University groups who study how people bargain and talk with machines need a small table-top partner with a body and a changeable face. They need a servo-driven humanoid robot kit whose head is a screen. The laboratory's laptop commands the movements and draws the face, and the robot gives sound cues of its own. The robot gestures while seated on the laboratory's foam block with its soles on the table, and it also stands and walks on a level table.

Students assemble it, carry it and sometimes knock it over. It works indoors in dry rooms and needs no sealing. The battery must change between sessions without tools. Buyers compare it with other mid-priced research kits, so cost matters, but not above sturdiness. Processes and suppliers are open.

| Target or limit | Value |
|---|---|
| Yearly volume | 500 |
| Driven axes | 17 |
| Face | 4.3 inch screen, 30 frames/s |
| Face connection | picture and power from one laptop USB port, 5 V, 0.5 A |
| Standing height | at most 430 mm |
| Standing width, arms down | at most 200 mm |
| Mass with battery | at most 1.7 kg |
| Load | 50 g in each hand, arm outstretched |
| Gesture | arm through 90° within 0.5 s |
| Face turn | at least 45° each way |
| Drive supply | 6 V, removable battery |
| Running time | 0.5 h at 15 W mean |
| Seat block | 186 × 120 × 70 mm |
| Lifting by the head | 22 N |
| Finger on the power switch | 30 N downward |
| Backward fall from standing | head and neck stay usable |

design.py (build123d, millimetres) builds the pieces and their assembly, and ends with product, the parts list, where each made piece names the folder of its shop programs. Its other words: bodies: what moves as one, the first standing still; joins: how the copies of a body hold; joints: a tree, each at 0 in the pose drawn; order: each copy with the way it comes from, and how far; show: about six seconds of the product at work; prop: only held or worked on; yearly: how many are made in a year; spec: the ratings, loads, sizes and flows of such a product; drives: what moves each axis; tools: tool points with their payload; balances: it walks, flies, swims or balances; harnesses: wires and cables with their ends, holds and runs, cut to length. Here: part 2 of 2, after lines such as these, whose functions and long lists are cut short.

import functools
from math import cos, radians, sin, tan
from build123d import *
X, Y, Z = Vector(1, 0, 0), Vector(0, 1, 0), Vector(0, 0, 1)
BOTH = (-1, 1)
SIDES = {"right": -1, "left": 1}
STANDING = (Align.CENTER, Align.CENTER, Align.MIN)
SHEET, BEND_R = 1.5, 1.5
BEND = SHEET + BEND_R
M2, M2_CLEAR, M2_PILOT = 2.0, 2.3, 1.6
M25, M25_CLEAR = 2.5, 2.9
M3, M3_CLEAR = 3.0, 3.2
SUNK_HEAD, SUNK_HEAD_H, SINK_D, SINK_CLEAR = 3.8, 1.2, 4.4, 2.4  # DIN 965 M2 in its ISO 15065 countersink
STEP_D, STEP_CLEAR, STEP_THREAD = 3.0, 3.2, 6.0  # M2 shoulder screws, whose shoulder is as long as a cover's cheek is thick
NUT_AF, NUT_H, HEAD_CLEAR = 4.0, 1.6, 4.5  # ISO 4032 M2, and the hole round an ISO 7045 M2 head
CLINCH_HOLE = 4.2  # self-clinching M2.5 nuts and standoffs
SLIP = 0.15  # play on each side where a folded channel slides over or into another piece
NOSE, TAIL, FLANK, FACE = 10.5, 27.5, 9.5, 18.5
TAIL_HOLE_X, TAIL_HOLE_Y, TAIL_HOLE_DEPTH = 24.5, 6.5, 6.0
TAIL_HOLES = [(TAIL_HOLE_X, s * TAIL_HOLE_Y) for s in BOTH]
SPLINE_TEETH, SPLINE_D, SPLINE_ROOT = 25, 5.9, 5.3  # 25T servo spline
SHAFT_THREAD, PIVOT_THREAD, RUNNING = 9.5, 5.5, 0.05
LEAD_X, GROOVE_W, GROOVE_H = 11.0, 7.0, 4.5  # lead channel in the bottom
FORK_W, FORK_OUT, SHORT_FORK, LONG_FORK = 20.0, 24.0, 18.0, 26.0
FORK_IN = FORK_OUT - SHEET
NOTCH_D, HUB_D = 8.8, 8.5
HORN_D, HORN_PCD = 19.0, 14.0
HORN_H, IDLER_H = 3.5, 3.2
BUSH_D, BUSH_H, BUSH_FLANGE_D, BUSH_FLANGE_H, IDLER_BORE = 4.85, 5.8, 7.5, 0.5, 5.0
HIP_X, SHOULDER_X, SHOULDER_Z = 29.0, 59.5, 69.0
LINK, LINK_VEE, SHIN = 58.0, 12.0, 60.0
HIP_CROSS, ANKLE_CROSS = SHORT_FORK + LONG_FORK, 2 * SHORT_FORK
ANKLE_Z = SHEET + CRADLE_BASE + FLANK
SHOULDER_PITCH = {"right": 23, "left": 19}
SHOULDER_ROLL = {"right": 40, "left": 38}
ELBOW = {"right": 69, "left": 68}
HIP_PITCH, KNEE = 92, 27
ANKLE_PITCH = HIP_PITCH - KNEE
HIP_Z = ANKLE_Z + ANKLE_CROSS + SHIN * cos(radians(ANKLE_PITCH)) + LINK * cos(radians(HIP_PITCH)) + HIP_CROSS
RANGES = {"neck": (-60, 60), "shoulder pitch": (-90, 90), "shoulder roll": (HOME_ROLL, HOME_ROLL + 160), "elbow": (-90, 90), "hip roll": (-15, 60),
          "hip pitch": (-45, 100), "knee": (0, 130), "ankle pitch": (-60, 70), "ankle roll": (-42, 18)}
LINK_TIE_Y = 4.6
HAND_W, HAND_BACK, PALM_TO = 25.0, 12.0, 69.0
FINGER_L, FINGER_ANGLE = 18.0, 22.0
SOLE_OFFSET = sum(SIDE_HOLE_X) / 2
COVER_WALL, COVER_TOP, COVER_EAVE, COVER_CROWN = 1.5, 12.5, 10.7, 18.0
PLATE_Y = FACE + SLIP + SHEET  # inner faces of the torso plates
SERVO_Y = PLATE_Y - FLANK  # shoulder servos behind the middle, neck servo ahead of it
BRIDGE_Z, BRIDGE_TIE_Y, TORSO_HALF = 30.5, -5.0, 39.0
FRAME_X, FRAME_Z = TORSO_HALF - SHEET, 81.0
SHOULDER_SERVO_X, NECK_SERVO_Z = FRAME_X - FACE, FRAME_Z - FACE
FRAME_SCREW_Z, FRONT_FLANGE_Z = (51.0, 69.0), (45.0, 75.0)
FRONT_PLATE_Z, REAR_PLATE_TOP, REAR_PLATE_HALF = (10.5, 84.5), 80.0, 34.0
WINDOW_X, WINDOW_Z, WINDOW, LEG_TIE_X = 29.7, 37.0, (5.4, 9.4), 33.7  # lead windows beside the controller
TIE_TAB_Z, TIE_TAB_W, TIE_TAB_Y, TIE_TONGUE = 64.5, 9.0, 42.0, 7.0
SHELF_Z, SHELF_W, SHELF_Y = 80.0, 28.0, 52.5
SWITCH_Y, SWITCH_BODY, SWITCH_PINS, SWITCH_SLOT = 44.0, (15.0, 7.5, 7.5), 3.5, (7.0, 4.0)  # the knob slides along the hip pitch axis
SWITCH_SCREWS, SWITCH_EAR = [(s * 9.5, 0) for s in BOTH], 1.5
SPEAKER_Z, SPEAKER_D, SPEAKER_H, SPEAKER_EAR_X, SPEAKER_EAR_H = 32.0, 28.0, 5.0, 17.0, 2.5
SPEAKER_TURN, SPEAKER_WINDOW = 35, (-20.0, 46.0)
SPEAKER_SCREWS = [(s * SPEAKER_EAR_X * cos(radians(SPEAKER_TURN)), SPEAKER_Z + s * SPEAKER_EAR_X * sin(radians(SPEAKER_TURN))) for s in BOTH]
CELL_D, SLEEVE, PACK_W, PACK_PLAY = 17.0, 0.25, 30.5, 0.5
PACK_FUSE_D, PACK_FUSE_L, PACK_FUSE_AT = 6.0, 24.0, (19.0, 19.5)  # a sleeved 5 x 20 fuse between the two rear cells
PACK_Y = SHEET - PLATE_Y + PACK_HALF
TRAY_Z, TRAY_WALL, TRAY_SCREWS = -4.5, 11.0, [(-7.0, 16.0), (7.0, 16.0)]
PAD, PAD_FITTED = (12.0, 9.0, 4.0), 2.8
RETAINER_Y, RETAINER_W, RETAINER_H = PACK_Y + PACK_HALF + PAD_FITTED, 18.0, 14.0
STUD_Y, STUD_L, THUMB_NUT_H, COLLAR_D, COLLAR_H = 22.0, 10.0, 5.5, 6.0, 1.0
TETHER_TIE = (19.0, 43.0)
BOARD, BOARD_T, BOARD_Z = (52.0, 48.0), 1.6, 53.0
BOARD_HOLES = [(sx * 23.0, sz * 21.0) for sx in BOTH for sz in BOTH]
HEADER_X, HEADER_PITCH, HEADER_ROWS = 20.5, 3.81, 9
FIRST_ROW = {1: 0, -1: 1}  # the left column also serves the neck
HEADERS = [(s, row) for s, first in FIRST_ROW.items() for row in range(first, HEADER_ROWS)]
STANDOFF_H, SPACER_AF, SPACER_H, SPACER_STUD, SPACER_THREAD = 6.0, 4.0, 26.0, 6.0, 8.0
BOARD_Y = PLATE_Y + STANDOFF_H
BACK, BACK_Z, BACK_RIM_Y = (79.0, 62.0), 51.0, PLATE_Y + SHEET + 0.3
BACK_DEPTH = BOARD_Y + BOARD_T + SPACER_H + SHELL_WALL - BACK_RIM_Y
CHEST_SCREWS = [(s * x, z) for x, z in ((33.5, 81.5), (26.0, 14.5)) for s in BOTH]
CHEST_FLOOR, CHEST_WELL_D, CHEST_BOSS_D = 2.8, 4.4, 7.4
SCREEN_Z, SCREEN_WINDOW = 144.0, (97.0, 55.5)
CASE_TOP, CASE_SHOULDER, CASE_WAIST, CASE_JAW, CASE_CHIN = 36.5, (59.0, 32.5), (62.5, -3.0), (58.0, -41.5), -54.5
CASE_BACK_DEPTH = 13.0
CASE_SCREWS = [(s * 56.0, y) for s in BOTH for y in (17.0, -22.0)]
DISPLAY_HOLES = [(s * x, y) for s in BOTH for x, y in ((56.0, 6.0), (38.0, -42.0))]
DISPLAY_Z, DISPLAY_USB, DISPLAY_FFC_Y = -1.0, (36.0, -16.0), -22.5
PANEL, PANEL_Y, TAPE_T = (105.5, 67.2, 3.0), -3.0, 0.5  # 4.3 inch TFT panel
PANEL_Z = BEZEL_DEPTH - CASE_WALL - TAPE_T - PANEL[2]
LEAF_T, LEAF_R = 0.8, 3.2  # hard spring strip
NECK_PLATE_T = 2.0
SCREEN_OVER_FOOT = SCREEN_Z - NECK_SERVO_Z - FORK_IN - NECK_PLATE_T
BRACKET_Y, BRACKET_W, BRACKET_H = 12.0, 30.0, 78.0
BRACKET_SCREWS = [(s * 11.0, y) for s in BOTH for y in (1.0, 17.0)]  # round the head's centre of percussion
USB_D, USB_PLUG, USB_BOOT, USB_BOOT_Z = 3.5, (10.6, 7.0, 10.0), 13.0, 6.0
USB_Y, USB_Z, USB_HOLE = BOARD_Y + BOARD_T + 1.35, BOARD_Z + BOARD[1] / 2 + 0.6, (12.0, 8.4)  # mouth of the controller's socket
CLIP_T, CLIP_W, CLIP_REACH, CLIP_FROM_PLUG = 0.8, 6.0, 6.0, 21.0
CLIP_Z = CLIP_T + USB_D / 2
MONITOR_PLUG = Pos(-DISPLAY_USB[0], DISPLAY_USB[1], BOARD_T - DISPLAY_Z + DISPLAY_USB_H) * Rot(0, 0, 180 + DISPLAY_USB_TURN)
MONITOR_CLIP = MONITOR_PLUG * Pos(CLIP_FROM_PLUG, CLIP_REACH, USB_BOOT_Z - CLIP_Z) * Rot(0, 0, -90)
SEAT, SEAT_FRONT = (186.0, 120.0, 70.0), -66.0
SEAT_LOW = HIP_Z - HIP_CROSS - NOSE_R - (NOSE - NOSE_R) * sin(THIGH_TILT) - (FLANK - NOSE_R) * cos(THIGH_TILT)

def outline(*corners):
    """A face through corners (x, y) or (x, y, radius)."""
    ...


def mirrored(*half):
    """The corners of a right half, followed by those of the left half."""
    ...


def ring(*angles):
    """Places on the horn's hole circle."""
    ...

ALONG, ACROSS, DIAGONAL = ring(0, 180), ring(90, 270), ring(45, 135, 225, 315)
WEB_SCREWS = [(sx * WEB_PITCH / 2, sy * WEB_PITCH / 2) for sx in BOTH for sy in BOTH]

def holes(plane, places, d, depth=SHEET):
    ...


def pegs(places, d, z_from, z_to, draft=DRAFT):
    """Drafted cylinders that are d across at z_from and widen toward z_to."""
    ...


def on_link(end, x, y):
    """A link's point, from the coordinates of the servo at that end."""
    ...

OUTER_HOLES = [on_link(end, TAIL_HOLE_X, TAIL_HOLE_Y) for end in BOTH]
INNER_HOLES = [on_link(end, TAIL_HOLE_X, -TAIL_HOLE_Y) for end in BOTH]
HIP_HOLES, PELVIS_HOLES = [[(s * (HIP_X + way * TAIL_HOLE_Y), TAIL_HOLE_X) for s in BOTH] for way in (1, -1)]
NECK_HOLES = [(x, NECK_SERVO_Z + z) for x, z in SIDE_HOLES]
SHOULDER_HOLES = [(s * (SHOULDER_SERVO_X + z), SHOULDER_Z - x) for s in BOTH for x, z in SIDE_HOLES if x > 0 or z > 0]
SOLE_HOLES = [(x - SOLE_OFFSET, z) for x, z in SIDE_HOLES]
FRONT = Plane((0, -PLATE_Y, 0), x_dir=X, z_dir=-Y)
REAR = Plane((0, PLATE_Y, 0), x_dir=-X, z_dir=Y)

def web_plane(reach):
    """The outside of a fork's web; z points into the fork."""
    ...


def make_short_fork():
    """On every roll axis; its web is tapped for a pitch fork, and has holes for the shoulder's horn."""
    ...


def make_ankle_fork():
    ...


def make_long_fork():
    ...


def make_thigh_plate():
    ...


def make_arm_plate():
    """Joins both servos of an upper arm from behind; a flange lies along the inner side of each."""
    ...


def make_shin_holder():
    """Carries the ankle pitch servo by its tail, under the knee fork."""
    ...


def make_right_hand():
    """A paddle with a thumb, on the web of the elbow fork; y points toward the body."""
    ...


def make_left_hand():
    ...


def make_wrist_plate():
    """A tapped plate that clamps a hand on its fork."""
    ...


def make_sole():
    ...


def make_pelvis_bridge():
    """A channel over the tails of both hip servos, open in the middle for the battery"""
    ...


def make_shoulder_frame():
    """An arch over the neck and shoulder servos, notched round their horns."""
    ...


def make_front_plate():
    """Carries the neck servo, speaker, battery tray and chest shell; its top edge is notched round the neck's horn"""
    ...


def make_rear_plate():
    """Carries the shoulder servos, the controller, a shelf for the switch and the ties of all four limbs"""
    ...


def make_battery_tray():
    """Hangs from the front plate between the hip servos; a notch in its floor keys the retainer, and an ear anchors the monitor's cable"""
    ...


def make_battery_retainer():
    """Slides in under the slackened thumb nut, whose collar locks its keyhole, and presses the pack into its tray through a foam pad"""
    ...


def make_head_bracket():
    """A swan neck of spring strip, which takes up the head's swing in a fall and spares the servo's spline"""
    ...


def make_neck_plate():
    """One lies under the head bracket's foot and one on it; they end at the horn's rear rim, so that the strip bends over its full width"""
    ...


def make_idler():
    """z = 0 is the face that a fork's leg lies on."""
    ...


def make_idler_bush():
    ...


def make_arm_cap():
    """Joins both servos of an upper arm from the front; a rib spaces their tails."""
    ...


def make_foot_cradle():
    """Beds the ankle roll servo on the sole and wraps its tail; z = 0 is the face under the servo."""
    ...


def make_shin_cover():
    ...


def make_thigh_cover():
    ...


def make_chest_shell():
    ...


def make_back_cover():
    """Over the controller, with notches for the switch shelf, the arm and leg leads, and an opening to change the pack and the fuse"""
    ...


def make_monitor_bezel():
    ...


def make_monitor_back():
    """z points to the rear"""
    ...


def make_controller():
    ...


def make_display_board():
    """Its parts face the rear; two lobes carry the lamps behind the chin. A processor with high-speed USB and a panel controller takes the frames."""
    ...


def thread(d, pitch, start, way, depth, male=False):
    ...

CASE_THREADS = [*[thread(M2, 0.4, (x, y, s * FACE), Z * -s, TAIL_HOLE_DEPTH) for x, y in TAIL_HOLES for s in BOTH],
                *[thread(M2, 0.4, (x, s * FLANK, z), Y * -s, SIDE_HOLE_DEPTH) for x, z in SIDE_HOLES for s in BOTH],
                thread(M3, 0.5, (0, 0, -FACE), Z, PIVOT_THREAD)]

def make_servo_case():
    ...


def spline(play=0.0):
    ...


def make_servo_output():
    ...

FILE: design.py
def make_horn():
    """z = 0 is the face that a fork's leg lies on."""
    with BuildPart() as part:
        with Locations((0, 0, -HORN_H)):
            Cylinder(HORN_D / 2, HORN_H, align=STANDING)
        Cylinder(HUB_D / 2, SHEET, align=STANDING)
        chamfer(part.faces().sort_by(Axis.Z)[-1].edges(), 0.3)
        extrude(spline(0.01), -HORN_H, mode=Mode.SUBTRACT)
        add(pegs([(0, 0)], SPLINE_ROOT - 0.1, 0.55 - HORN_H, -HORN_H, 45), mode=Mode.SUBTRACT)
        holes(Plane.XY, [(0, 0)], M3_CLEAR)
        holes(-Plane.XY, ALONG + ACROSS, M2, HORN_H)
    return part.part


def cross_recess(top, d):
    for turn in (0, 90):
        wing = Plane.XZ.rotated((0, 0, turn)) * outline(*mirrored((0.2 * d, top - 0.5 * d), (0.55 * d, top + 0.01)))
        extrude(wing, 0.12 * d, both=True, mode=Mode.SUBTRACT)


def make_pan_screw(d, length, head_d, head_h, tapping=False):
    tip_r, tip_l = (0.1 * d, 0.8 * d) if tapping else (0.38 * d, 0.12 * d)
    with BuildPart() as part:
        with BuildSketch(Plane.XZ):
            add(outline((0, -length), (tip_r, -length), (d / 2, tip_l - length), (d / 2, 0), (head_d / 2, 0), (head_d / 2, head_h, head_h / 2), (0, head_h)))
        revolve()
        cross_recess(head_h, 0.9 * d)
    return part.part


def make_sunk_screw(length):
    with BuildPart() as part:
        with BuildSketch(Plane.XZ):
            add(outline((0, -length), (M2 / 2, -length), (M2 / 2, -SUNK_HEAD_H), (SUNK_HEAD / 2, (SUNK_HEAD - M2) / 2 - SUNK_HEAD_H), (SUNK_HEAD / 2, 0), (0, 0)))
        revolve()
        cross_recess(0, 0.9 * M2)
    return part.part


def make_nut():
    with BuildPart() as part:
        with BuildSketch():
            RegularPolygon(NUT_AF / 2, 6, major_radius=False)
        extrude(amount=NUT_H)
        Hole(M2 / 2)
    return part.part


def make_shoulder_screw():
    """z = 0 is the shoulder's end, which clamps the metal under a cover."""
    with BuildPart() as part:
        with Locations((0, 0, COVER_WALL)):
            add(make_pan_screw(M2, COVER_WALL + STEP_THREAD, 5, 1.3))
        Cylinder(STEP_D / 2, COVER_WALL, align=STANDING)
    return part.part


def make_clinch_nut():
    with BuildPart() as part:
        Cylinder(6.3 / 2, 1.5, align=STANDING)
        with Locations((0, 0, -0.9)):
            Cylinder(CLINCH_HOLE / 2, 0.9, align=STANDING)
        Hole(M25 / 2)
    return part.part


def make_stud():
    with BuildPart() as part:
        Cylinder(M3 / 2, STUD_L, align=STANDING)
        chamfer(part.faces().sort_by(Axis.Z)[-1].edges(), 0.35)
    return part.part


def make_thumb_nut():
    with BuildPart() as part:
        Cylinder(COLLAR_D / 2, COLLAR_H, align=STANDING)
        with BuildSketch(Plane.XY.offset(COLLAR_H)):
            Circle(6)
            with PolarLocations(6.1, 24):
                Circle(0.45, mode=Mode.SUBTRACT)
        extrude(amount=THUMB_NUT_H - COLLAR_H)
        Hole(M3 / 2)
    return part.part


def make_standoff():
    with BuildPart() as part:
        Cylinder(CLINCH_HOLE / 2, STANDOFF_H, align=STANDING)
        Hole(M25 / 2)
    return part.part


def make_spacer():
    with BuildPart() as part:
        with BuildSketch():
            RegularPolygon(SPACER_AF / 2, 6, major_radius=False)
        extrude(amount=SPACER_H)
        with Locations((0, 0, -SPACER_STUD)):
            Cylinder(M25 / 2, SPACER_STUD, align=STANDING)
        holes(-Plane.XY.offset(SPACER_H), [(0, 0)], M25, SPACER_THREAD)
    return part.part


def make_battery():
    radius = CELL_D / 2 + SLEEVE
    cells = [(k * CELL_D, radius) for k in (-1, 0, 1)] + [(s * CELL_D / 2, radius + CELL_D * sin(radians(60))) for s in (1, -1)]
    with BuildPart() as part:
        with BuildSketch(Plane.YZ):
            add(outline(cells[0], *cells[2:]))
            offset(amount=CELL_D / 4)
            for cell in cells:
                with Locations(cell):
                    Circle(radius)
        extrude(amount=PACK_W / 2, both=True)
        ends = part.edges().group_by(Axis.X)
        chamfer(ends[0] + ends[-1], 0.8)
        with BuildSketch(Plane.YZ):
            with Locations(PACK_FUSE_AT):
                Circle(PACK_FUSE_D / 2)
                Rectangle(PACK_FUSE_D, PACK_FUSE_D, rotation=30, align=(Align.MAX, Align.CENTER))
        extrude(amount=PACK_FUSE_L / 2, both=True)
    return part.part


def make_battery_pad():
    """Drawn at its free height; the pack squeezes it by 30%."""
    with BuildPart() as part:
        Box(*PAD, align=STANDING)
    return part.part


def make_speaker():
    with BuildPart() as part:
        Cylinder(SPEAKER_D / 2, SPEAKER_H, align=STANDING)
        with BuildSketch():
            SlotCenterToCenter(2 * SPEAKER_EAR_X, 5.5)
        extrude(amount=SPEAKER_EAR_H)
        add(pegs([(0, 0)], 10, SPEAKER_H - 1.2, SPEAKER_H, 80), mode=Mode.SUBTRACT)
        holes(Plane.XY, [(s * SPEAKER_EAR_X, 0) for s in BOTH], M2_CLEAR, SPEAKER_EAR_H)
    return part.part


def make_switch():
    """z = 0 is the face of its ears, under the shelf."""
    with BuildPart() as part:
        with BuildSketch():
            RectangleRounded(2 * SWITCH_SCREWS[1][0] + 4.5, SWITCH_BODY[1], 2)
        extrude(amount=-SWITCH_EAR)
        with Locations((0, 0, -SWITCH_BODY[2])):
            Box(*SWITCH_BODY, align=STANDING)
        with Locations(*[(s * SWITCH_PINS / 2, 0, -SWITCH_BODY[2] - SWITCH_PINS) for s in BOTH]):
            Box(0.5, 2, SWITCH_PINS, align=STANDING)
        with Locations((1.5, 0, 0)):
            Box(3, 3, 6, align=STANDING)
        holes(-Plane.XY, SWITCH_SCREWS, M2, SWITCH_EAR)
    return part.part


def make_usb_plug():
    """The overmould; z = 0 is the socket's mouth, and the cable leaves along x."""
    with BuildPart() as part:
        Box(*USB_PLUG, align=STANDING)
        fillet(part.edges().filter_by(Axis.Z) + part.edges().group_by(Axis.Z)[-1], 1.5)
        with BuildSketch(Plane.YZ):
            with Locations((0, USB_BOOT_Z)):
                Circle(3)
        extrude(amount=USB_BOOT, taper=3)
    return part.part


def make_cable_clip():
    """The screw stands at the origin, and the cable runs along y."""
    with BuildPart() as part:
        with BuildSketch():
            add(outline((CLIP_REACH, -CLIP_W / 2), (CLIP_REACH, CLIP_W / 2), (-CLIP_W / 2, CLIP_W / 2, 2.5), (-CLIP_W / 2, -CLIP_W / 2, 2.5)))
        extrude(amount=2 * CLIP_T)
        with Locations(Plane((CLIP_REACH, 0, CLIP_Z), z_dir=Y)):
            Cylinder(CLIP_Z, CLIP_W)
            Cylinder(USB_D / 2, CLIP_W, mode=Mode.SUBTRACT)
        holes(Plane.XY, [(0, 0)], 2.7, 2 * CLIP_T)
    return part.part


def make_panel():
    with BuildPart() as part:
        Box(*PANEL, align=STANDING)
    return part.part


def make_panel_tape():
    with BuildPart() as part:
        with BuildSketch():
            with Locations((0, PANEL_Y)):
                Rectangle(*PANEL[:2])
            Rectangle(*SCREEN_WINDOW, mode=Mode.SUBTRACT)
        extrude(amount=TAPE_T)
    return part.part


def make_seat():
    half, depth, height = SEAT[0] / 2, *SEAT[1:]
    with BuildPart() as part:
        with BuildSketch(Plane.XZ):
            add(outline(*mirrored((half, 0, 7), (half, height, 7), (half - 13, height, 40), (half - 40, SEAT_LOW, 30))))
        extrude(amount=-depth)
        ends = part.edges().group_by(Axis.Y)
        fillet(ends[0] + ends[-1], 6)
    return part.part


# Placing: every copy gets its place, its body and its step of assembly

PLACES, BODIES, GROUPS, JOINTS, DRIVES, TOOLS = {}, {"torso": []}, [], [], [], []
SERVOS, TIES = {}, {}
FLIP = Rot(180, 0, 0)


def frame(origin=(0, 0, 0), x=X, z=Z):
    return Plane(origin, x_dir=x, z_dir=z).location


def point(place, *at):
    return [round(v, 4) for v in (place * Pos(*at)).position]


def direction(place, way):
    return [round(v, 6) for v in ((place * Pos(way)).position - place.position).normalized()]


def new_copy(piece, body, place):
    PLACES.setdefault(piece, []).append(place)
    BODIES.setdefault(body, []).append(f"{piece}-{len(PLACES[piece])}")
    return BODIES[body][-1]


class Group:
    """A sub-assembly and the steps that build it."""

    def __init__(self, name):
        self.name, self.steps = name, []

    def step(self, copies, place, way, travel):
        self.steps.append({"put": copies, "from": direction(place, way), "travel": travel} if self.steps else {"put": copies})
        return copies

    def put(self, piece, body, place, way=Z, travel=60):
        return self.step([new_copy(piece, body, place)], place, way, travel)[0]

    def fasten(self, piece, body, place, spots, z, way=1, travel=12):
        """Screws along the place's z, or against it, with their heads at z."""
        return self.step([new_copy(piece, body, place * Pos(x, y, z) * Rot(90 - 90 * way, 0, 0)) for x, y in spots], place, Z * way, travel)

    def bolt(self, body, place, spots, top=SHEET, bottom=-SHEET, screw="Screw M2x5, thread lock"):
        """Screws through what lies between top and bottom, with nuts under it."""
        self.fasten(screw, body, place, spots, top)
        self.fasten("Nut M2", body, place, spots, bottom, -1, 4)

    def join_web(self, body, place, reach, screw="Sunk screw M2x4, thread lock"):
        """Countersunk screws from inside a fork into the tapped piece on its web."""
        self.fasten(screw, body, web_of(place, reach), WEB_SCREWS, SHEET)

    def by_path(self, *moves):
        """The last piece comes in by several straight moves, listed from its place outward."""
        self.steps[-1] = {"put": self.steps[-1]["put"], "path": list(moves)}

    def take(self, group, place=Location(), way=Z, travel=60):
        GROUPS.append({"group": group.name, "steps": group.steps})
        self.step(["@" + group.name], place, way, travel)


def servo(side, axis_name, on, moves, place, axis, posed, output, idler=True, case_moves=False):
    """A servo with horn and idler, and the joint that it drives; output is the place of what the horn carries."""
    name = f"{side} {axis_name}".strip()
    group = Group(name + " servo")
    case, shaft = (moves, on) if case_moves else (on, moves)
    unit = group.step([new_copy("Servo case", case, place), new_copy("Servo output", shaft, output)], place, Z, 0)
    group.put("Horn", shaft, output * Pos(0, 0, FORK_IN), travel=12)
    group.fasten("Horn screw, thread lock", shaft, output, [(0, 0)], FORK_OUT)
    if idler:
        group.put("Idler bush", case, place * FLIP * Pos(0, 0, FACE), travel=12)
        group.put("Idler", shaft, output * FLIP * Pos(0, 0, FORK_IN), travel=12)
        group.fasten("Idler screw", case, place, [(0, 0)], -FACE - BUSH_H, -1)
    JOINTS.append({"name": name, "type": "hinge", "on": on, "moves": moves, "at": point(place, 0, 0, 0), "axis": axis, "range": [end - posed for end in RANGES[axis_name]]})
    DRIVES.append({"joint": name, "by": unit, "rated": 0.35, "peak": 0.9, "speed": 545})
    SERVOS[name] = unit[0], place
    return group


def close_fork(group, body, place):
    group.fasten("Screw M2x5, thread lock", body, place, ring(0), FORK_OUT)
    group.fasten("Bright screw M2x5, thread lock", body, place, ACROSS, FORK_OUT)
    group.fasten("Tapping screw", body, place, ACROSS, -FORK_OUT, -1)


def web_of(place, reach):
    return place * web_plane(reach).location


def cross(body, roll_fork, piece, pitch_fork, reach):
    """Two forks back to back, at right angles."""
    group = Group(body + " cross")
    group.put("Short fork", body, roll_fork)
    group.put(piece, body, pitch_fork, -X)
    group.join_web(body, pitch_fork, reach)
    return group


def link_servo(link, end):
    return link * Pos(end * LINK / 2, 0, 0) * Rot(0, 0, 90 + end * (90 - LINK_VEE))


TORSO = Pos(0, 0, HIP_Z)


def build_leg(side, s):
    hip, thigh, shin, ankle, foot = (f"{side} {link}" for link in ("hip", "thigh", "shin", "ankle", "foot"))
    inward = X * -s
    at_hip = TORSO * Pos(s * HIP_X, 0, 0)
    at_thigh = at_hip * Pos(0, 0, -HIP_CROSS) * Rot(-HIP_PITCH, 0, 0)
    at_shin = at_thigh * Pos(0, 0, -LINK) * Rot(KNEE, 0, 0)
    at_ankle = at_shin * Pos(0, 0, -SHIN) * Rot(ANKLE_PITCH, 0, 0)
    at_foot = at_ankle * Pos(0, 0, -ANKLE_CROSS)
    hip_roll_fork, hip_fork = at_hip * frame(x=-Z, z=-Y), at_hip * frame((0, 0, -HIP_CROSS), Z, inward)
    knee_fork, ankle_fork, foot_fork = at_shin * frame(x=-Z, z=inward), at_ankle * frame(x=-Z, z=inward), at_foot * frame(x=Z, z=-Y)
    link = at_thigh * frame((0, 0, -LINK / 2), Z * -s, inward)
    in_shin, in_foot = at_shin * frame((0, 0, -SHIN), Z, inward), at_foot * frame(x=X * s, z=-Y)
    hip_servo = servo(side, "hip roll", "torso", hip, at_hip * frame(x=Z, z=-Y), [0, -s, 0], 0, hip_roll_fork)

    leg = Group(side + " leg")
    leg.put("Thigh plate", thigh, link * Pos(0, 0, FACE))
    for end, unit in ((-s, servo(side, "hip pitch", hip, thigh, link_servo(link, -s), [-1, 0, 0], HIP_PITCH, hip_fork, case_moves=True)),
                      (s, servo(side, "knee", thigh, shin, link_servo(link, s), [1, 0, 0], KNEE, knee_fork))):
        leg.take(unit, link, -Z)
        leg.fasten("Screw M2x6", thigh, link, [on_link(end, TAIL_HOLE_X, -TAIL_HOLE_Y)], FACE + SHEET)
    outer = leg.put("Thigh plate", thigh, link * Pos(0, 0, -FACE - SHEET), -Z)
    leg.fasten("Screw M2x6", thigh, link, INNER_HOLES, -FACE - SHEET, -1)
    leg.put("Thigh cover", thigh, link * frame(z=Y))
    for way in BOTH:
        leg.fasten("Shoulder screw", thigh, link, OUTER_HOLES, way * (FACE + SHEET), way)
    leg.take(cross(hip, hip_roll_fork, "Long fork", hip_fork, LONG_FORK), hip_fork, X)
    close_fork(leg, hip, hip_fork)

    lower = Group(shin)
    lower.put("Long fork", shin, knee_fork)
    holder = lower.put("Shin holder", shin, in_shin, -X)
    lower.join_web(shin, knee_fork, LONG_FORK)
    lower.take(servo(side, "ankle pitch", shin, ankle, in_shin, [1, 0, 0], ANKLE_PITCH, ankle_fork), in_shin, -X)
    for way in BOTH:
        lower.fasten("Screw M2x6", shin, in_shin, [(TAIL_HOLE_X, s * TAIL_HOLE_Y)], way * (FACE + SLIP + SHEET), way)
    lower.put("Shin cover", shin, at_shin * frame((0, 0, -SHIN), Z, -Y))
    for way in BOTH:
        lower.fasten("Shoulder screw", shin, in_shin, [(TAIL_HOLE_X, -s * TAIL_HOLE_Y)], way * (FACE + SLIP + SHEET), way)
    leg.take(lower, knee_fork, X)
    close_fork(leg, shin, knee_fork)
    leg.take(cross(ankle, foot_fork, "Ankle fork", ankle_fork, SHORT_FORK), ankle_fork, X)
    close_fork(leg, ankle, ankle_fork)

    shoe, sole = Group(foot), at_foot * Pos(s * SOLE_OFFSET, 0, -ANKLE_Z)
    shoe.put("Sole", foot, sole)
    shoe.put("Foot cradle", foot, at_foot * frame((0, 0, -FLANK), X * s))
    shoe.take(servo(side, "ankle roll", ankle, foot, in_foot, [0, -s, 0], 0, foot_fork, case_moves=True))
    shoe.fasten("Sunk screw M2x8", foot, sole, SOLE_HOLES, 0, -1)
    leg.take(shoe, foot_fork, -X)
    close_fork(leg, ankle, foot_fork)
    TIES[thigh] = outer, link * frame((0, LINK_TIE_Y, -FACE - SHEET), X * -s, -Z)
    TIES[shin] = holder, in_shin * frame((TAIL_HOLE_X + 0.5, 0, -FACE - SHEET), X, -Z)
    return hip_servo, leg, hip_roll_fork


def build_arm(side, s):
    shoulder, upper, forearm = (f"{side} {link}" for link in ("shoulder", "upper arm", "forearm"))
    at_shoulder = TORSO * Pos(s * SHOULDER_X, SERVO_Y, SHOULDER_Z) * Rot(-SHOULDER_PITCH[side], 0, 0)
    at_upper = at_shoulder * Rot(0, -s * SHOULDER_ROLL[side], 0)
    at_forearm = at_upper * Pos(0, 0, -LINK) * Rot(0, s * ELBOW[side], 0)
    shoulder_fork, elbow_fork = at_shoulder * frame(x=X * -s, z=-Y), at_forearm * frame(x=-Z, z=-Y)
    web = web_of(shoulder_fork, SHORT_FORK)
    link = at_upper * frame((0, 0, -LINK / 2), Z * -s, -Y)

    in_torso = TORSO * frame((s * SHOULDER_SERVO_X, SERVO_Y, SHOULDER_Z), -Z, X * s)
    pitch_servo = servo(side, "shoulder pitch", "torso", shoulder, in_torso, [-1, 0, 0], SHOULDER_PITCH[side], web * Pos(0, 0, -FORK_IN), idler=False)

    arm = Group(side + " arm")
    back = arm.put("Arm plate", upper, link * Pos(0, 0, -FACE - SHEET))
    for end, unit in ((-s, servo(side, "shoulder roll", shoulder, upper, link_servo(link, -s), direction(at_upper, Y * -s), SHOULDER_ROLL[side], shoulder_fork, case_moves=True)),
                      (s, servo(side, "elbow", upper, forearm, link_servo(link, s), direction(at_upper, Y * s), ELBOW[side], elbow_fork))):
        arm.take(unit, link)
        arm.fasten("Screw M2x6", upper, link, [on_link(end, *hole) for hole in TAIL_HOLES], -FACE - SHEET, -1)
    arm.put("Arm cap", upper, link * Pos(0, 0, FACE))
    arm.fasten("Screw M2x6", upper, link, OUTER_HOLES + INNER_HOLES, FACE + SHEET)

    paddle = Group(forearm)
    paddle.put("Long fork", forearm, elbow_fork)
    hand = paddle.put(f"{side.capitalize()} hand", forearm, elbow_fork, X)
    paddle.put("Wrist plate", forearm, elbow_fork * frame((LONG_FORK + SHEET, 0, 0), Y, X), travel=20)
    paddle.join_web(forearm, elbow_fork, LONG_FORK, "Sunk screw M2x6, thread lock")
    arm.take(paddle, elbow_fork, X)
    close_fork(arm, forearm, elbow_fork)
    reach = FINGER_L * Vector(cos(radians(FINGER_ANGLE)), sin(radians(FINGER_ANGLE)))
    TOOLS.append({"on": hand, "at": point(elbow_fork, PALM_TO + reach.X, s * (HAND_BACK - SHEET - reach.Y), 0), "payload_kg": 0.05})
    TIES[upper] = back, link * frame((0, LINK_TIE_Y, -FACE - SHEET), X * -s, -Z)
    return pitch_servo, arm, shoulder_fork, web


HEAD = TORSO * Pos(0, -SERVO_Y, NECK_SERVO_Z + FORK_IN + NECK_PLATE_T)
MONITOR = HEAD * frame((0, BRACKET_Y - CASE_BACK_DEPTH, SCREEN_OVER_FOOT), X, -Y)
MONITOR_BACK = MONITOR * Rot(0, 180, 0)


def build_monitor():
    monitor = Group("monitor")
    monitor.put("Monitor bezel", "head", MONITOR)
    monitor.put("Panel tape", "head", MONITOR * Pos(0, 0, PANEL_Z + PANEL[2]), -Z)
    monitor.put("Screen panel", "head", MONITOR * Pos(0, PANEL_Y, PANEL_Z), -Z)
    monitor.put("Display board", "head", MONITOR_BACK * Pos(0, 0, -DISPLAY_Z))
    monitor.fasten("Monitor screw", "head", MONITOR_BACK, DISPLAY_HOLES, BOARD_T - DISPLAY_Z)
    monitor.put("Monitor back", "head", MONITOR_BACK)
    monitor.fasten("Monitor screw", "head", MONITOR_BACK, CASE_SCREWS, SHEET, travel=20)
    return monitor


ON_FRONT, ON_REAR = TORSO * FRONT.location, TORSO * REAR.location
ON_COVER = ON_REAR * Pos(0, 0, BACK_RIM_Y - PLATE_Y + BACK_DEPTH)
SWITCH = TORSO * Pos(0, SWITCH_Y, SHELF_Z - SHEET)
CLIP_POST = BOARD_HOLES[2][0], BOARD_Z + BOARD_HOLES[2][1]
CONTROL_PLUG, CONTROL_CLIP = TORSO * frame((0, USB_Y, USB_Z), -X), ON_COVER * Pos(*CLIP_POST)


def build_robot():
    robot = Group("robot")
    legs = {side: build_leg(side, s) for side, s in SIDES.items()}
    arms = {side: build_arm(side, s) for side, s in SIDES.items()}

    robot.put("Shoulder frame", "torso", TORSO)
    neck = TORSO * Pos(0, -SERVO_Y, NECK_SERVO_Z)
    robot.take(servo("", "neck", "torso", "head", neck, [0, 0, 1], 0, neck * Rot(0, 0, 45), idler=False), way=-Y)
    robot.fasten("Screw M2x6", "torso", neck, TAIL_HOLES, FACE + SHEET)
    for side, (pitch_servo, *_) in arms.items():
        robot.take(pitch_servo, way=Y)
        robot.fasten("Screw M2x6", "torso", SERVOS[side + " shoulder pitch"][1], TAIL_HOLES, FACE + SHEET)

    rear = Group("rear plate")
    rear.put("Rear plate", "torso", TORSO)
    posts = [(x, BOARD_Z + z) for x, z in BOARD_HOLES]
    rear.step([new_copy("Standoff", "torso", ON_REAR * Pos(x, z)) for x, z in posts], ON_REAR, -Z, 12)
    robot.take(rear, way=Y)
    robot.fasten("Screw M2x5, thread lock", "torso", ON_REAR, SHOULDER_HOLES, SHEET)

    pelvis = Group("pelvis")
    pelvis.put("Pelvis bridge", "torso", TORSO)
    pelvis.put("Battery pad", "torso", TORSO * Pos(0, PACK_Y - CELL_D / 2, BRIDGE_Z) * FLIP)
    for side, s in SIDES.items():
        pelvis.take(legs[side][0], way=-Z)
        for way in BOTH:
            pelvis.fasten("Screw M2x6", "torso", SERVOS[side + " hip roll"][1], [(TAIL_HOLE_X, s * TAIL_HOLE_Y)], way * PLATE_Y, way)
    robot.take(pelvis, way=-Y)
    robot.fasten("Screw M2x8", "torso", ON_REAR, HIP_HOLES, SHEET)

    front = Group("front plate")
    front.put("Front plate", "torso", TORSO)
    flanks, frame_screws = [TORSO * frame((0, -SERVO_Y, 0), Z, X * s) for s in BOTH], [(z, 0) for z in FRAME_SCREW_Z]
    for flank in flanks:
        front.fasten("Clinch nut", "torso", flank, frame_screws, FRAME_X - SLIP - SHEET, -1)
    front.put("Speaker", "torso", ON_FRONT * Pos(0, SPEAKER_Z, SHEET) * Rot(0, 0, SPEAKER_TURN))
    front.bolt("torso", ON_FRONT, SPEAKER_SCREWS, SHEET + SPEAKER_EAR_H, 0, "Screw M2x6")
    robot.take(front, way=-Y)
    robot.fasten("Screw M2x8", "torso", ON_FRONT, HIP_HOLES, SHEET)
    robot.fasten("Screw M2x5, thread lock", "torso", ON_FRONT, NECK_HOLES, SHEET)
    for flank in flanks:
        robot.fasten("Screw M2.5x5, thread lock", "torso", flank, frame_screws, TORSO_HALF)
    tray = Group("battery tray")
    tray.put("Battery tray", "torso", TORSO)
    tray.put("Stud", "torso", TORSO * Pos(0, STUD_Y, TRAY_Z) * FLIP, -Z)
    robot.take(tray, way=Y)
    robot.bolt("torso", ON_FRONT, TRAY_SCREWS)

    for side, (_, leg, place) in legs.items():
        robot.take(leg, place, X)
        close_fork(robot, side + " hip", place)
    for side, (_, arm, place, web) in arms.items():
        robot.put("Short fork", side + " shoulder", place, -X)
        robot.fasten("Bright screw M2x5, thread lock", side + " shoulder", web, ALONG + ACROSS, SHEET)
        robot.take(arm, place, -X)
        close_fork(robot, side + " shoulder", place)

    robot.put("Controller", "torso", ON_REAR * Pos(0, BOARD_Z, STANDOFF_H))
    robot.fasten("Spacer", "torso", ON_REAR, posts, STANDOFF_H + BOARD_T, travel=35)
    robot.put("Power switch", "torso", SWITCH)
    robot.by_path([0, 0, -7], [0, 40, 0])
    robot.fasten("Screw M2x4", "torso", SWITCH, SWITCH_SCREWS, SHEET)
    robot.put("Battery", "torso", TORSO * Pos(0, PACK_Y, TRAY_Z), Y, 80)
    retainer = Group("battery retainer")
    retainer.put("Battery retainer", "torso", TORSO)
    retainer.put("Battery pad", "torso", TORSO * frame((0, RETAINER_Y, TRAY_Z + SLEEVE + CELL_D / 2), X, -Y))
    robot.take(retainer, way=Y)
    robot.fasten("Thumb nut", "torso", TORSO, [(0, STUD_Y)], TRAY_Z - 2 * SHEET + COLLAR_H, -1, STUD_L)

    robot.put("Neck plate", "head", HEAD * Pos(0, 0, -NECK_PLATE_T))
    robot.put("Head bracket", "head", HEAD)
    robot.put("Neck plate", "head", HEAD * Pos(0, 0, LEAF_T))
    robot.fasten("Screw M2x8, thread lock", "head", HEAD, DIAGONAL, LEAF_T + NECK_PLATE_T)
    robot.take(build_monitor(), way=-Y)
    robot.fasten("Monitor screw", "head", MONITOR_BACK, BRACKET_SCREWS, CASE_BACK_DEPTH + LEAF_T)
    robot.put("Chest shell", "torso", ON_FRONT * Pos(0, 0, SHEET))
    robot.fasten("Screw M2x4", "torso", ON_FRONT, CHEST_SCREWS, SHEET + CHEST_FLOOR, travel=20)
    robot.put("Back cover", "torso", ON_REAR * Pos(0, BACK_Z, BACK_RIM_Y - PLATE_Y))
    robot.fasten("Screw M2.5x8", "torso", ON_COVER, [post for post in posts if post != CLIP_POST], 0)
    for body, plug, clip, screw in (("head", MONITOR_BACK * MONITOR_PLUG, MONITOR_BACK * MONITOR_CLIP, "Monitor screw"), ("torso", CONTROL_PLUG, CONTROL_CLIP, "Screw M2.5x8")):
        robot.put("USB plug", body, plug, travel=15)
        robot.put("Cable clip", body, clip, travel=15)
        robot.fasten(screw, body, clip, [(0, 0)], 2 * CLIP_T)
    robot.put("Seat block", "torso", Pos(0, SEAT_FRONT, 0), Y, 140)
    return robot.steps


STEPS = build_robot()


# Wiring
#   6 V rail: NiMH pack, 15 A lasting and 30 A peak, from its own 20 A fuse over braided AWG16 silicone leads and the XT30 plug J19
#   to the 15 A mini blade fuse F1, which sits in a holder. The plug is angled, so that the leads stay ahead of the back cover's face.
#   The MOSFET Q1 switches the rail; the power switch on J20 carries only its gate current, and cuts all drives. The pack is charged outside.
#   The load is 10.5 A lasting (17 x 0.6 A, logic and sound), and under 26 A for the seconds that all servos could stall.
#   Each servo holds its own driver and potentiometer, and takes 6 V (1.5 A stalled) and its pulse over one three-wire AWG26 lead,
#   behind a resettable fuse of its own that holds 1.1 A and trips at about 2 A:
#   left ankle roll, ankle pitch, knee, hip pitch, hip roll, shoulder pitch, neck, elbow and shoulder roll on J1 to J9,
#   and the right side's on J10 to J17; no header is spare. Pulse is grey, supply red and ground black, and black goes to the board's edge;
#   the board prints this and each header's number. The speaker is on J21. The logic has 3.3 V, 0.1 A, from U2.
#   The servos come with 400 mm of lead; each lead is cut to the length of its way, and its plug is crimped on at the bench.
#   The laptop commands the axes over the control cable on J22. The gamepad is plugged into the laptop, so J23, for an optional receiver, is empty.
#   5 V rail: the laptop's USB port, 0.5 A, to the display board, which feeds the panel over its flex.

SERVO_AMPS, PACK_AMPS = 0.6, 10.5
LEG_AXES = ("ankle roll", "ankle pitch", "knee", "hip pitch", "hip roll")
LEG_TAILS = (48, 43, 43, 43, 46, 50)  # from the tie on the back to the plug, by row
ARM_ROWS = {"elbow": 7, "shoulder roll": 8}
SHOULDER_ROW, NECK_ROW = 5, 6
LEAD_Z, LEAD_OUT = GROOVE_H / 2 - FACE, Vector(cos(radians(30)), 0, -sin(radians(30)))
LOOP_Y = BOARD_Y + BOARD_T + SPACER_H - 4  # where the leads turn over their plugs


def torso(x, y, z):
    return point(TORSO, x, y, z)


def row_z(row):
    return BOARD_Z + (row - HEADER_ROWS // 2) * HEADER_PITCH

def servo_leads(name, side, s, rows):
    """A harness with the lead of each servo, and its plug on the controller."""
    harness = {"name": name, "after": "Power switch-1", "ends": {}, "holds": {}, "runs": [], "wires": []}
    for axis, row in rows.items():
        (case, place), header = SERVOS[f"{side} {axis}".strip()], 1 + HEADERS.index((s, row))
        harness["ends"][axis] = {"on": case, "by": "lead", "at": point(place, LEAD_X, 0, LEAD_Z), "out": direction(place, LEAD_OUT), "row": direction(place, Y), "pitch": 1}
        harness["ends"][axis + " plug"] = {"board": "Controller-1", "ref": f"J{header}", "keyed": f"flag {header} on the lead, as printed beside its header"}
        harness["wires"] += [[net, f"{axis}.{pin}", f"{axis} plug.{pin}", f"AWG26 flex {colour}", amps]
                             for pin, (net, colour, amps) in enumerate(((f"PULSE{header}", "grey", 0.01), (f"SERVO{header}", "red", SERVO_AMPS), ("GND", "black", SERVO_AMPS)), 1)]
    return harness


def link_tie(body, lift):
    plate_copy, place = TIES[body]
    return {"tie": plate_copy, "at": point(place, 0, 0, lift), "along": direction(place, X)}


def turn_back(body, s):
    """The way of a lead that passes its link's tie, turns, and goes through it toward the torso."""
    return [point(TIES[body][1], x, s * y, z) for x, y, z in ((5, 4, 3), (-2, 8, 3.5), (-8, 5, 3.5))]


def leg_harness(side, s):
    rows = {axis: row for row, axis in enumerate(LEG_AXES, FIRST_ROW[s])}
    harness = servo_leads(f"{side.capitalize()} leg", side, s, rows)
    foot, (_, ankle_y, ankle_z), (_, knee_y, knee_z) = SERVOS[side + " ankle roll"][1], *(SERVOS[f"{side} {axis}"][1].position for axis in ("ankle pitch", "knee"))
    harness["holds"] = {"shin": link_tie(side + " shin", 1.6), "thigh": link_tie(side + " thigh", 2.2),
                        "back": {"tie": "Rear plate-1", "at": torso(s * LEG_TIE_X, PLATE_Y + SHEET + 2.5, WINDOW_Z), "along": [0, 0, 1]}}
    harness["runs"] = [["ankle roll", 88, point(foot, 20, 0, -24), [s * 60, ankle_y + 24, ankle_z - 20], [s * 60, ankle_y + 8, ankle_z + 2], "shin"],
                       ["ankle pitch", 16, "shin"],
                       ["shin", 75, [s * 59, knee_y, knee_z + 6], "thigh"],
                       ["knee", 20, "thigh"],
                       ["hip pitch", 45, *turn_back(side + " thigh", s), "thigh"],
                       ["thigh", 148, torso(s * 59, -5, -38), torso(s * 55, 22, -30), torso(s * 36, 35, -4), torso(s * LEG_TIE_X, 27, 20), "back"],
                       ["hip roll", 31, torso(s * HIP_X, 23.5, 21), "back"],
                       *[["back", LEG_TAILS[row], torso(s * 32, 32, WINDOW_Z + 9), torso(s * 31, LOOP_Y - 5, row_z(row) + 1), torso(s * 26, LOOP_Y, row_z(row)), axis + " plug"] for axis, row in rows.items()]]
    return harness


def arm_harness(side, s):
    harness = servo_leads(f"{side.capitalize()} arm", side, s, ARM_ROWS)
    harness["holds"] = {"arm": link_tie(side + " upper arm", 1.6),
                        "back": {"tie": "Rear plate-1", "at": torso(s * (REAR_PLATE_HALF + BEND + BEND_R + TIE_TONGUE / 2), TIE_TAB_Y + 1.6, TIE_TAB_Z), "along": [1, 0, 0]}}
    harness["runs"] = [["elbow", 20, "arm"],
                       ["shoulder roll", 45, *turn_back(side + " upper arm", s), "arm"],
                       ["arm", 98, point(TIES[side + " upper arm"][1], 18, 0, 14), torso(s * 64, 52, TIE_TAB_Z), torso(s * 52, 46, TIE_TAB_Z), "back"],
                       *[["back", 28, torso(s * 30, 46, TIE_TAB_Z), torso(s * 25, LOOP_Y, row_z(row)), axis + " plug"] for axis, row in ARM_ROWS.items()]]
    return harness


def torso_harness(side, s, rows):
    """The leads from inside the torso: laid while its front is open, tied to the pelvis bridge, and led straight out through a window beside the controller."""
    harness = {**servo_leads(f"{side.capitalize()} torso", "", s, rows), "after": "@pelvis"}
    harness["holds"] = {"bridge": {"tie": "Pelvis bridge-1", "at": torso(s * WINDOW_X, BRIDGE_TIE_Y, BRIDGE_Z + SHEET + 2.2), "along": [0, 1, 0]}}
    out = [torso(s * WINDOW_X, PLATE_Y, WINDOW_Z - 1), torso(s * WINDOW_X, 30, WINDOW_Z + 2)]
    ways = [[f"{side} shoulder pitch", 72, torso(s * 2.5, SERVO_Y, 43), torso(s * 8, 3, WINDOW_Z), torso(s * 20, -13, WINDOW_Z - 2), torso(s * 28, -13, WINDOW_Z - 2), "bridge"],
            *[["bridge", 78, *out, torso(s * 30, LOOP_Y - 6, row_z(row) - 4), torso(s * 25, LOOP_Y, row_z(row)), axis + " plug"] for axis, row in rows.items()]]
    if "neck" in rows:
        ways.append(["neck", 32, torso(21, -15, 41), torso(28, -14, WINDOW_Z), "bridge"])
    else:
        harness["ends"] |= {"speaker": {"on": "Speaker-1", "by": "solder", "at": point(ON_FRONT, 0, SPEAKER_Z + SPEAKER_D / 2, 4), "out": [0, 0, 1], "row": [1, 0, 0], "pitch": 3, "after": "@front plate"},
                            "speaker plug": {"board": "Controller-1", "ref": "J21"}}
        harness["holds"]["plate"] = {"by": "tape", "on": "Front plate-1", "at": point(ON_FRONT, -11, 59, SHEET + 1.3), "along": [-1, 0, 0], "after": "@front plate"}
        harness["wires"] += [[net, f"speaker.{pin}", f"speaker plug.{pin}", f"AWG28 {colour}", 0.3] for pin, (net, colour) in enumerate((("SPEAKER", "red"), ("GND", "black")), 1)]
        ways.append(["speaker", 19, "plate", 48, torso(-21, -25, 55), torso(SPEAKER_WINDOW[0], -PLATE_Y, SPEAKER_WINDOW[1]), torso(-28, -14, WINDOW_Z + 1), "bridge",
                     98, *out, torso(-28, 31, 52), torso(-28, 34, 70), torso(-24, 41, 77.5), torso(-18, 42, 76), "speaker plug"])
    for end in harness["ends"].values():
        if "board" in end:
            end["after"] = "Controller-1"
    harness["runs"] = [{"via": way, "cover": "braid"} for way in ways]
    return harness


def two_wires(name, after, end, plug, way, wires, **run):
    return {"name": name, "after": after, "ends": {"part": end, "plug": {"board": "Controller-1", **plug}}, "runs": [{"via": ["part", *way, "plug"], **run}],
            "wires": [[net, f"part.{pin}", f"plug.{pin}", size, amps] for pin, (net, size, amps) in enumerate(wires, 1)]}


def usb_cable(name, number, board, plug, clip, laptop, way, **holds):
    """From an angled plug on a board, through its P-clip, to the laptop."""
    return {"name": name, "after": f"Cable clip-{number}",
            "ends": {"plug": {"on": board, "drawn": f"USB plug-{number}", "by": "micro USB", "at": point(plug, USB_BOOT, 0, USB_BOOT_Z), "out": direction(plug, X)},
                     "laptop": {"by": "open", "at": laptop, "out": [0.6, -0.8, 0]}},
            "holds": {"clip": {"by": f"Cable clip-{number}", "at": point(clip, CLIP_REACH, 0, CLIP_Z), "along": direction(clip, Y)}, **holds},
            "runs": [["plug", *way, "laptop"]], "cables": [{"kind": "black high-flex USB cable", "d": USB_D, "from": "plug", "to": "laptop", "amps": 0.5}]}


HARNESSES = [
    *[leg_harness(side, s) for side, s in SIDES.items()],
    *[arm_harness(side, s) for side, s in SIDES.items()],
    torso_harness("right", -1, {"right shoulder pitch": SHOULDER_ROW + FIRST_ROW[-1]}),
    torso_harness("left", 1, {"left shoulder pitch": SHOULDER_ROW, "neck": NECK_ROW}),
    two_wires("Switch", "Power switch-1", {"on": "Power switch-1", "by": "solder", "at": point(SWITCH, 0, 0, -SWITCH_BODY[2] - SWITCH_PINS), "out": [0, 0, -1], "row": [-1, 0, 0], "pitch": SWITCH_PINS}, {"ref": "J20"},
              [38, torso(4, 44, 60), torso(11, 42, 55), torso(11, 39, 50)], [("ON", "AWG28 red", 0.01), ("GND", "AWG28 black", 0.01)]),
    two_wires("Battery", "Thumb nut-1", {"on": "Battery-1", "by": "lead", "at": torso(8, PACK_Y + PACK_FUSE_AT[0] + PACK_FUSE_D / 2, TRAY_Z + PACK_FUSE_AT[1]), "out": [0, 1, 0], "row": [-1, 0, 0], "pitch": 3},
              {"ref": "J19", "exit": [1, 0, 0]}, [44, torso(9, 38, 15), torso(13, 45, 22), torso(12, 45, 31)],
              [("GND", "AWG16 silicone black", PACK_AMPS), ("BAT", "AWG16 silicone red", PACK_AMPS)], cover="braid"),
    {"name": "Panel flex", "after": "Display board-1",
     "ends": {"panel": {"on": "Screen panel-1", "by": "lead", "at": point(MONITOR, 0, -34, PANEL_Z), "out": [0, 1, 0], "row": [1, 0, 0]}, "board": {"board": "Display board-1", "ref": "J2"}},
     "runs": [["panel", 12, "board"]], "cables": [{"kind": "FFC 40-way 0.5 pitch", "d": 0.3, "from": "panel", "to": "board", "amps": 0.1}]},
    usb_cable("Monitor cable", 1, "Display board-1", MONITOR_BACK * MONITOR_PLUG, MONITOR_BACK * MONITOR_CLIP, [-40, 110, 2],
              [8, "clip", 207, torso(66, 20, 95), torso(68, 56, 76), torso(64, 82, 42), torso(60, 80, 4), torso(44, 52, -8), "tray", 165, torso(-12, 56, -22), torso(-20, 80, -85)],
              tray={"tie": "Battery tray-1", "at": torso(*TETHER_TIE, TRAY_Z - SHEET - 1.9), "along": [1, 0, 0]}),
    usb_cable("Control cable", 2, "Controller-1", CONTROL_PLUG, CONTROL_CLIP, [-58, 104, 2],
              [95, torso(-26, 35, 84), torso(-31, 50, 84), torso(-30, 66, 68), torso(-29, 61, 46), "clip", 180, torso(-30, 62, -30), torso(-36, 74, -92)]),
]


def copies(piece, shape):
    return [place * shape for place in PLACES[piece]]


if __name__ == "__main__":
    assembly = Compound(children=[
        *copies("Shoulder frame", make_shoulder_frame()),  # Shoulder frame
        *copies("Front plate", make_front_plate()),  # Front plate
        *copies("Rear plate", make_rear_plate()),  # Rear plate
        *copies("Pelvis bridge", make_pelvis_bridge()),  # Pelvis bridge
        *copies("Battery tray", make_battery_tray()),  # Battery tray
        *copies("Battery retainer", make_battery_retainer()),  # Battery retainer
        *copies("Head bracket", make_head_bracket()),  # Head bracket
        *copies("Neck plate", make_neck_plate()),  # Neck plate
        *copies("Short fork", make_short_fork()),  # Short fork
        *copies("Ankle fork", make_ankle_fork()),  # Ankle fork
        *copies("Long fork", make_long_fork()),  # Long fork
        *copies("Arm plate", make_arm_plate()),  # Arm plate
        *copies("Thigh plate", make_thigh_plate()),  # Thigh plate
        *copies("Shin holder", make_shin_holder()),  # Shin holder
        *copies("Right hand", make_right_hand()),  # Right hand
        *copies("Left hand", make_left_hand()),  # Left hand
        *copies("Wrist plate", make_wrist_plate()),  # Wrist plate
        *copies("Sole", make_sole()),  # Sole
        *copies("Horn", make_horn()),  # Horn
        *copies("Idler", make_idler()),  # Idler
        *copies("Idler bush", make_idler_bush()),  # Idler bush
        *copies("Arm cap", make_arm_cap()),  # Arm cap
        *copies("Foot cradle", make_foot_cradle()),  # Foot cradle
        *copies("Thigh cover", make_thigh_cover()),  # Thigh cover
        *copies("Shin cover", make_shin_cover()),  # Shin cover
        *copies("Chest shell", make_chest_shell()),  # Chest shell
        *copies("Back cover", make_back_cover()),  # Back cover
        *copies("Monitor bezel", make_monitor_bezel()),  # Monitor bezel
        *copies("Monitor back", make_monitor_back()),  # Monitor back
        *copies("Controller", make_controller()),  # Controller
        *copies("Display board", make_display_board()),  # Display board
        *copies("Servo case", make_servo_case()),  # Servo case
        *copies("Servo output", make_servo_output()),  # Servo output
        *copies("Screen panel", make_panel()),  # Screen panel
        *copies("Panel tape", make_panel_tape()),  # Panel tape
        *copies("Battery", make_battery()),  # Battery
        *copies("Battery pad", make_battery_pad()),  # Battery pad
        *copies("Speaker", make_speaker()),  # Speaker
        *copies("Power switch", make_switch()),  # Power switch
        *copies("Standoff", make_standoff()),  # Standoff
        *copies("Spacer", make_spacer()),  # Spacer
        *copies("Clinch nut", make_clinch_nut()),  # Clinch nut
        *copies("Stud", make_stud()),  # Stud
        *copies("Thumb nut", make_thumb_nut()),  # Thumb nut
        *copies("Nut M2", make_nut()),  # Nut M2
        *copies("USB plug", make_usb_plug()),  # USB plug
        *copies("Cable clip", make_cable_clip()),  # Cable clip
        *copies("Monitor screw", make_pan_screw(M2, 6, 3.8, 1.66, tapping=True)),  # Monitor screw
        *copies("Tapping screw", make_pan_screw(M2, 5, 3.8, 1.6)),  # Tapping screw
        *copies("Bright screw M2x5, thread lock", make_pan_screw(M2, 5, 4, 1.6)),  # Bright screw M2x5, thread lock
        *copies("Shoulder screw", make_shoulder_screw()),  # Shoulder screw
        *copies("Screw M2x4", make_pan_screw(M2, 4, 4, 1.6)),  # Screw M2x4
        *copies("Screw M2x8, thread lock", make_pan_screw(M2, 8, 4, 1.6)),  # Screw M2x8, thread lock
        *copies("Screw M2x5, thread lock", make_pan_screw(M2, 5, 4, 1.6)),  # Screw M2x5, thread lock
        *copies("Screw M2x6", make_pan_screw(M2, 6, 4, 1.6)),  # Screw M2x6
        *copies("Screw M2x8", make_pan_screw(M2, 8, 4, 1.6)),  # Screw M2x8
        *copies("Screw M2.5x8", make_pan_screw(M25, 8, 5, 2.1)),  # Screw M2.5x8
        *copies("Screw M2.5x5, thread lock", make_pan_screw(M25, 5, 5, 0.8)),  # Screw M2.5x5, thread lock
        *copies("Horn screw, thread lock", make_pan_screw(M3, 10, 5.6, 2.4)),  # Horn screw, thread lock
        *copies("Idler screw", make_pan_screw(M3, 10, 5.6, 2.4)),  # Idler screw
        *copies("Sunk screw M2x4, thread lock", make_sunk_screw(4)),  # Sunk screw M2x4, thread lock
        *copies("Sunk screw M2x6, thread lock", make_sunk_screw(6)),  # Sunk screw M2x6, thread lock
        *copies("Sunk screw M2x8", make_sunk_screw(8)),  # Sunk screw M2x8
        *copies("Seat block", make_seat()),  # Seat block
    ])


def made(material, finish, *names):
    return {name: {"folder": name.lower().replace(" ", "_"), "material": material, "finish": finish} for name in names}


def screw(name, d, pitch, start, end, finish="blackened steel"):
    return {"bought": name, "finish": finish, "material": "cold-heading steel C10C", "threads": [thread(d, pitch, (0, 0, -start), -Z, end - start, male=True)]}


SERVO = "robot servo 6 V 0.9 N m with potentiometer, VS-S092J size, case with M2 fixings in faces and flanks"

product = {
    "name": "Servo humanoid robot with a screen face",
    "yearly": 500,
    "pieces": {
        **made("aluminium 5052-H32", "aluminium", "Shoulder frame", "Front plate", "Rear plate", "Pelvis bridge",
               "Short fork", "Ankle fork", "Long fork", "Arm plate", "Thigh plate", "Shin holder", "Right hand", "Left hand", "Sole"),
        **made("aluminium 5052-H32", "black anodised aluminium", "Battery tray", "Battery retainer", "Wrist plate", "Neck plate"),
        **made("stainless spring steel 301", "blackened steel", "Head bracket"),
        **made("acetal (POM)", "black plastic", "Idler"),
        **made("brass C360", "brass", "Idler bush"),
        **made("ABS", "#2c2c33 plastic", "Arm cap"),
        **made("ABS", "#1b1b22 plastic", "Foot cradle", "Thigh cover", "Shin cover"),
        **made("ABS", "#bcc1ca plastic", "Chest shell", "Back cover"),
        **made("ABS", "#e6e6e8 plastic", "Monitor bezel", "Monitor back"),
        **made("FR4", "#1d6b3c plastic", "Controller", "Display board"),
        "Servo case": {"bought": SERVO, "finish": "black plastic", "material": "PA6-GF30", "grams": 39, "threads": CASE_THREADS},
        "Servo output": {"bought": SERVO, "finish": "brass", "material": "brass C360", "grams": 3, "threads": [thread(M3, 0.5, (0, 0, FORK_IN), -Z, SHAFT_THREAD)]},
        "Horn": {"bought": "aluminium disc horn for 25T servos, four M2 holes on a 14 mm circle", "finish": "black anodised aluminium", "material": "aluminium 6061-T6",
                 "threads": [thread(M2, 0.4, (x, y, 0), -Z, HORN_H) for x, y in ALONG + ACROSS]},
        "Screen panel": {"bought": "4.3 inch TFT LCD panel 480 x 272 with backlight 0.8 W", "finish": "#86b0e6 plastic", "material": "glass", "grams": 50},
        "Panel tape": {"bought": "double-sided foam tape frame for 4.3 inch panels", "finish": "black rubber", "material": "foam", "grams": 0.3},
        "Battery": {"bought": "NiMH battery pack 6 V 1.6 Ah, five high-rate 2/3 A cells, 15 A lasting and 30 A peak, 20 A fuse under its sleeve, angled XT30 plug", "finish": "#23262b plastic", "grams": 115},
        "Battery pad": {"bought": "self-adhesive foam pad 12 x 9 x 4", "finish": "black rubber", "material": "foam", "grams": 0.1},
        "Speaker": {"bought": "speaker 28 mm 8 ohm 1 W", "finish": "black plastic", "grams": 7},
        "Power switch": {"bought": "panel slide switch 0.5 A 50 V, M2 ears 19 mm apart", "finish": "black plastic", "grams": 2.5,
                         "threads": [thread(M2, 0.4, (x, y, 0), -Z, SWITCH_EAR) for x, y in SWITCH_SCREWS]},
        "USB plug": {"bought": "angled micro USB B plug, moulded onto its cable", "finish": "black plastic", "material": "PVC", "grams": 2},
        "Cable clip": {"bought": "nylon P-clip for 3.5 mm cable", "finish": "black plastic", "material": "PA6"},
        "Standoff": {"bought": "STANDOFF M2.5x6"},
        "Spacer": {"bought": "hexagon spacer M2.5 male-female, body 26 long", "finish": "brass", "material": "brass C360",
                   "threads": [thread(M25, 0.45, (0, 0, 0), -Z, SPACER_STUD, male=True), thread(M25, 0.45, (0, 0, SPACER_H), -Z, SPACER_THREAD)]},
        "Clinch nut": {"bought": "CLINCH M2.5"},
        "Stud": {"bought": "STUD M3x10"},
        "Thumb nut": {"bought": "knurled collar nut M3 with a nylon locking insert, 12 x 5.5", "finish": "black anodised aluminium", "material": "aluminium 6061-T6",
                      "threads": [thread(M3, 0.5, (0, 0, 0), Z, THUMB_NUT_H)]},
        "Nut M2": {"bought": "ISO4032 M2", "finish": "blackened steel"},
        "Monitor screw": {"bought": "TAPPING 2x6", "finish": "zinc steel"},
        "Tapping screw": screw("blunt thread-forming screw for plastics 2 x 5, pan head", M2, -0.9, 0, 5, "zinc steel"),
        "Shoulder screw": screw("cross-recess shoulder screw M2x6, shoulder 3 x 1.5", M2, 0.4, 0, STEP_THREAD),
        **{f"Screw {size}": {"bought": f"ISO7045 {size}", "finish": "blackened steel"} for size in ("M2x4", "M2x6", "M2x8", "M2.5x8")},
        **{f"Screw {size}, thread lock": {"bought": f"ISO7045 {size}", "finish": "blackened steel"} for size in ("M2x5", "M2x8")},
        "Bright screw M2x5, thread lock": {"bought": "ISO7045 M2x5", "finish": "zinc steel"},
        "Screw M2.5x5, thread lock": screw("wafer-head cross-recess screw M2.5x5, head 5 x 0.8", M25, 0.45, 0, 5),  # the shoulder forks sweep over these
        **{name: {"bought": "ISO7045 M3x10", "finish": "blackened steel"} for name in ("Horn screw, thread lock", "Idler screw")},
        "Sunk screw M2x4, thread lock": screw("countersunk cross-recess screw DIN 965 M2x4", M2, 0.4, SUNK_HEAD_H, 4),
        "Sunk screw M2x6, thread lock": screw("countersunk cross-recess screw DIN 965 M2x6", M2, 0.4, SUNK_HEAD_H, 6),
        "Sunk screw M2x8": screw("countersunk cross-recess screw DIN 965 M2x8", M2, 0.4, SUNK_HEAD_H, 8),
        "Seat block": {"bought": "foam block in a white wrap", "finish": "#e2e2ea plastic", "material": "foam", "grams": 45, "prop": True},
    },
    "bodies": BODIES,
    "joins": [*[[f"Standoff-{k + 1}", "Rear plate-1", "press"] for k in range(len(BOARD_HOLES))],
              *[[f"Clinch nut-{k + 1}", "Front plate-1", "press"] for k in range(2 * len(FRAME_SCREW_Z))], ["Stud-1", "Battery tray-1", "press"],
              ["Panel tape-1", "Monitor bezel-1", "glue"], ["Screen panel-1", "Panel tape-1", "glue"],
              ["Battery pad-1", "Pelvis bridge-1", "glue"], ["Battery pad-2", "Battery retainer-1", "glue"]],
    "joints": JOINTS,  # each range is the joint's own; the stored motions keep the limbs clear of each other
    "drives": DRIVES,  # peak is the servo's stall torque and speed its no-load speed; rated is an estimate
    "tools": TOOLS,
    "balances": True,
    "harnesses": HARNESSES,
    "order": GROUPS + STEPS,
    "show": [
        {"move": {"neck": -30, "right shoulder roll": 90, "right shoulder pitch": -15, "right elbow": -100, "left shoulder roll": 20}, "seconds": 1.2},
        {"move": {"right elbow": -60}, "seconds": 0.4},
        {"move": {"right elbow": -110}, "seconds": 0.4},
        {"move": {"neck": 30, "right shoulder roll": 0, "right elbow": -45, "right shoulder pitch": 55, "left shoulder roll": 0, "left elbow": -45, "left shoulder pitch": 59,
                  **{f"{side} {axis}": angle for side in SIDES for axis, angle in (("hip pitch", 8), ("knee", -25), ("ankle pitch", -60))}}, "seconds": 1.4},
        {"move": {"neck": 0, **{f"{side} {axis}": angle for side in SIDES for axis, angle in (("hip roll", 15), ("ankle roll", 10), ("ankle pitch", 0), ("knee", 0), ("elbow", 0))}}, "seconds": 1},
        {"move": {f"{side} {axis}": angle for side in SIDES for axis, angle in (("hip roll", 0), ("ankle roll", 0), ("elbow", -30), ("shoulder pitch", 0))}, "seconds": 0.8},
        {"move": {joint["name"]: 0 for joint in JOINTS}, "seconds": 1},
    ],
    "spec": {"grams": 1440, "volts": 6, "watts": 15, "run_hours": 0.5,
             # lifted by its head, a finger on the switch, a hand pushed until its elbow stalls, and the push that stores the head's 0.46 J of a backward fall
             "loads": [{"on": "Monitor back-1", "newtons": 22, "way": [0, 0, 1]}, {"on": "Power switch-1", "newtons": 30, "way": [0, 0, -1]},
                       {"on": TOOLS[0]["on"], "newtons": 11, "way": [-1, 0, 0], "at": TOOLS[0]["at"]},
                       {"on": "Monitor back-1", "newtons": 26, "way": [0, 1, 0], "at": point(MONITOR, 0, CASE_TOP, 0)}]},
}
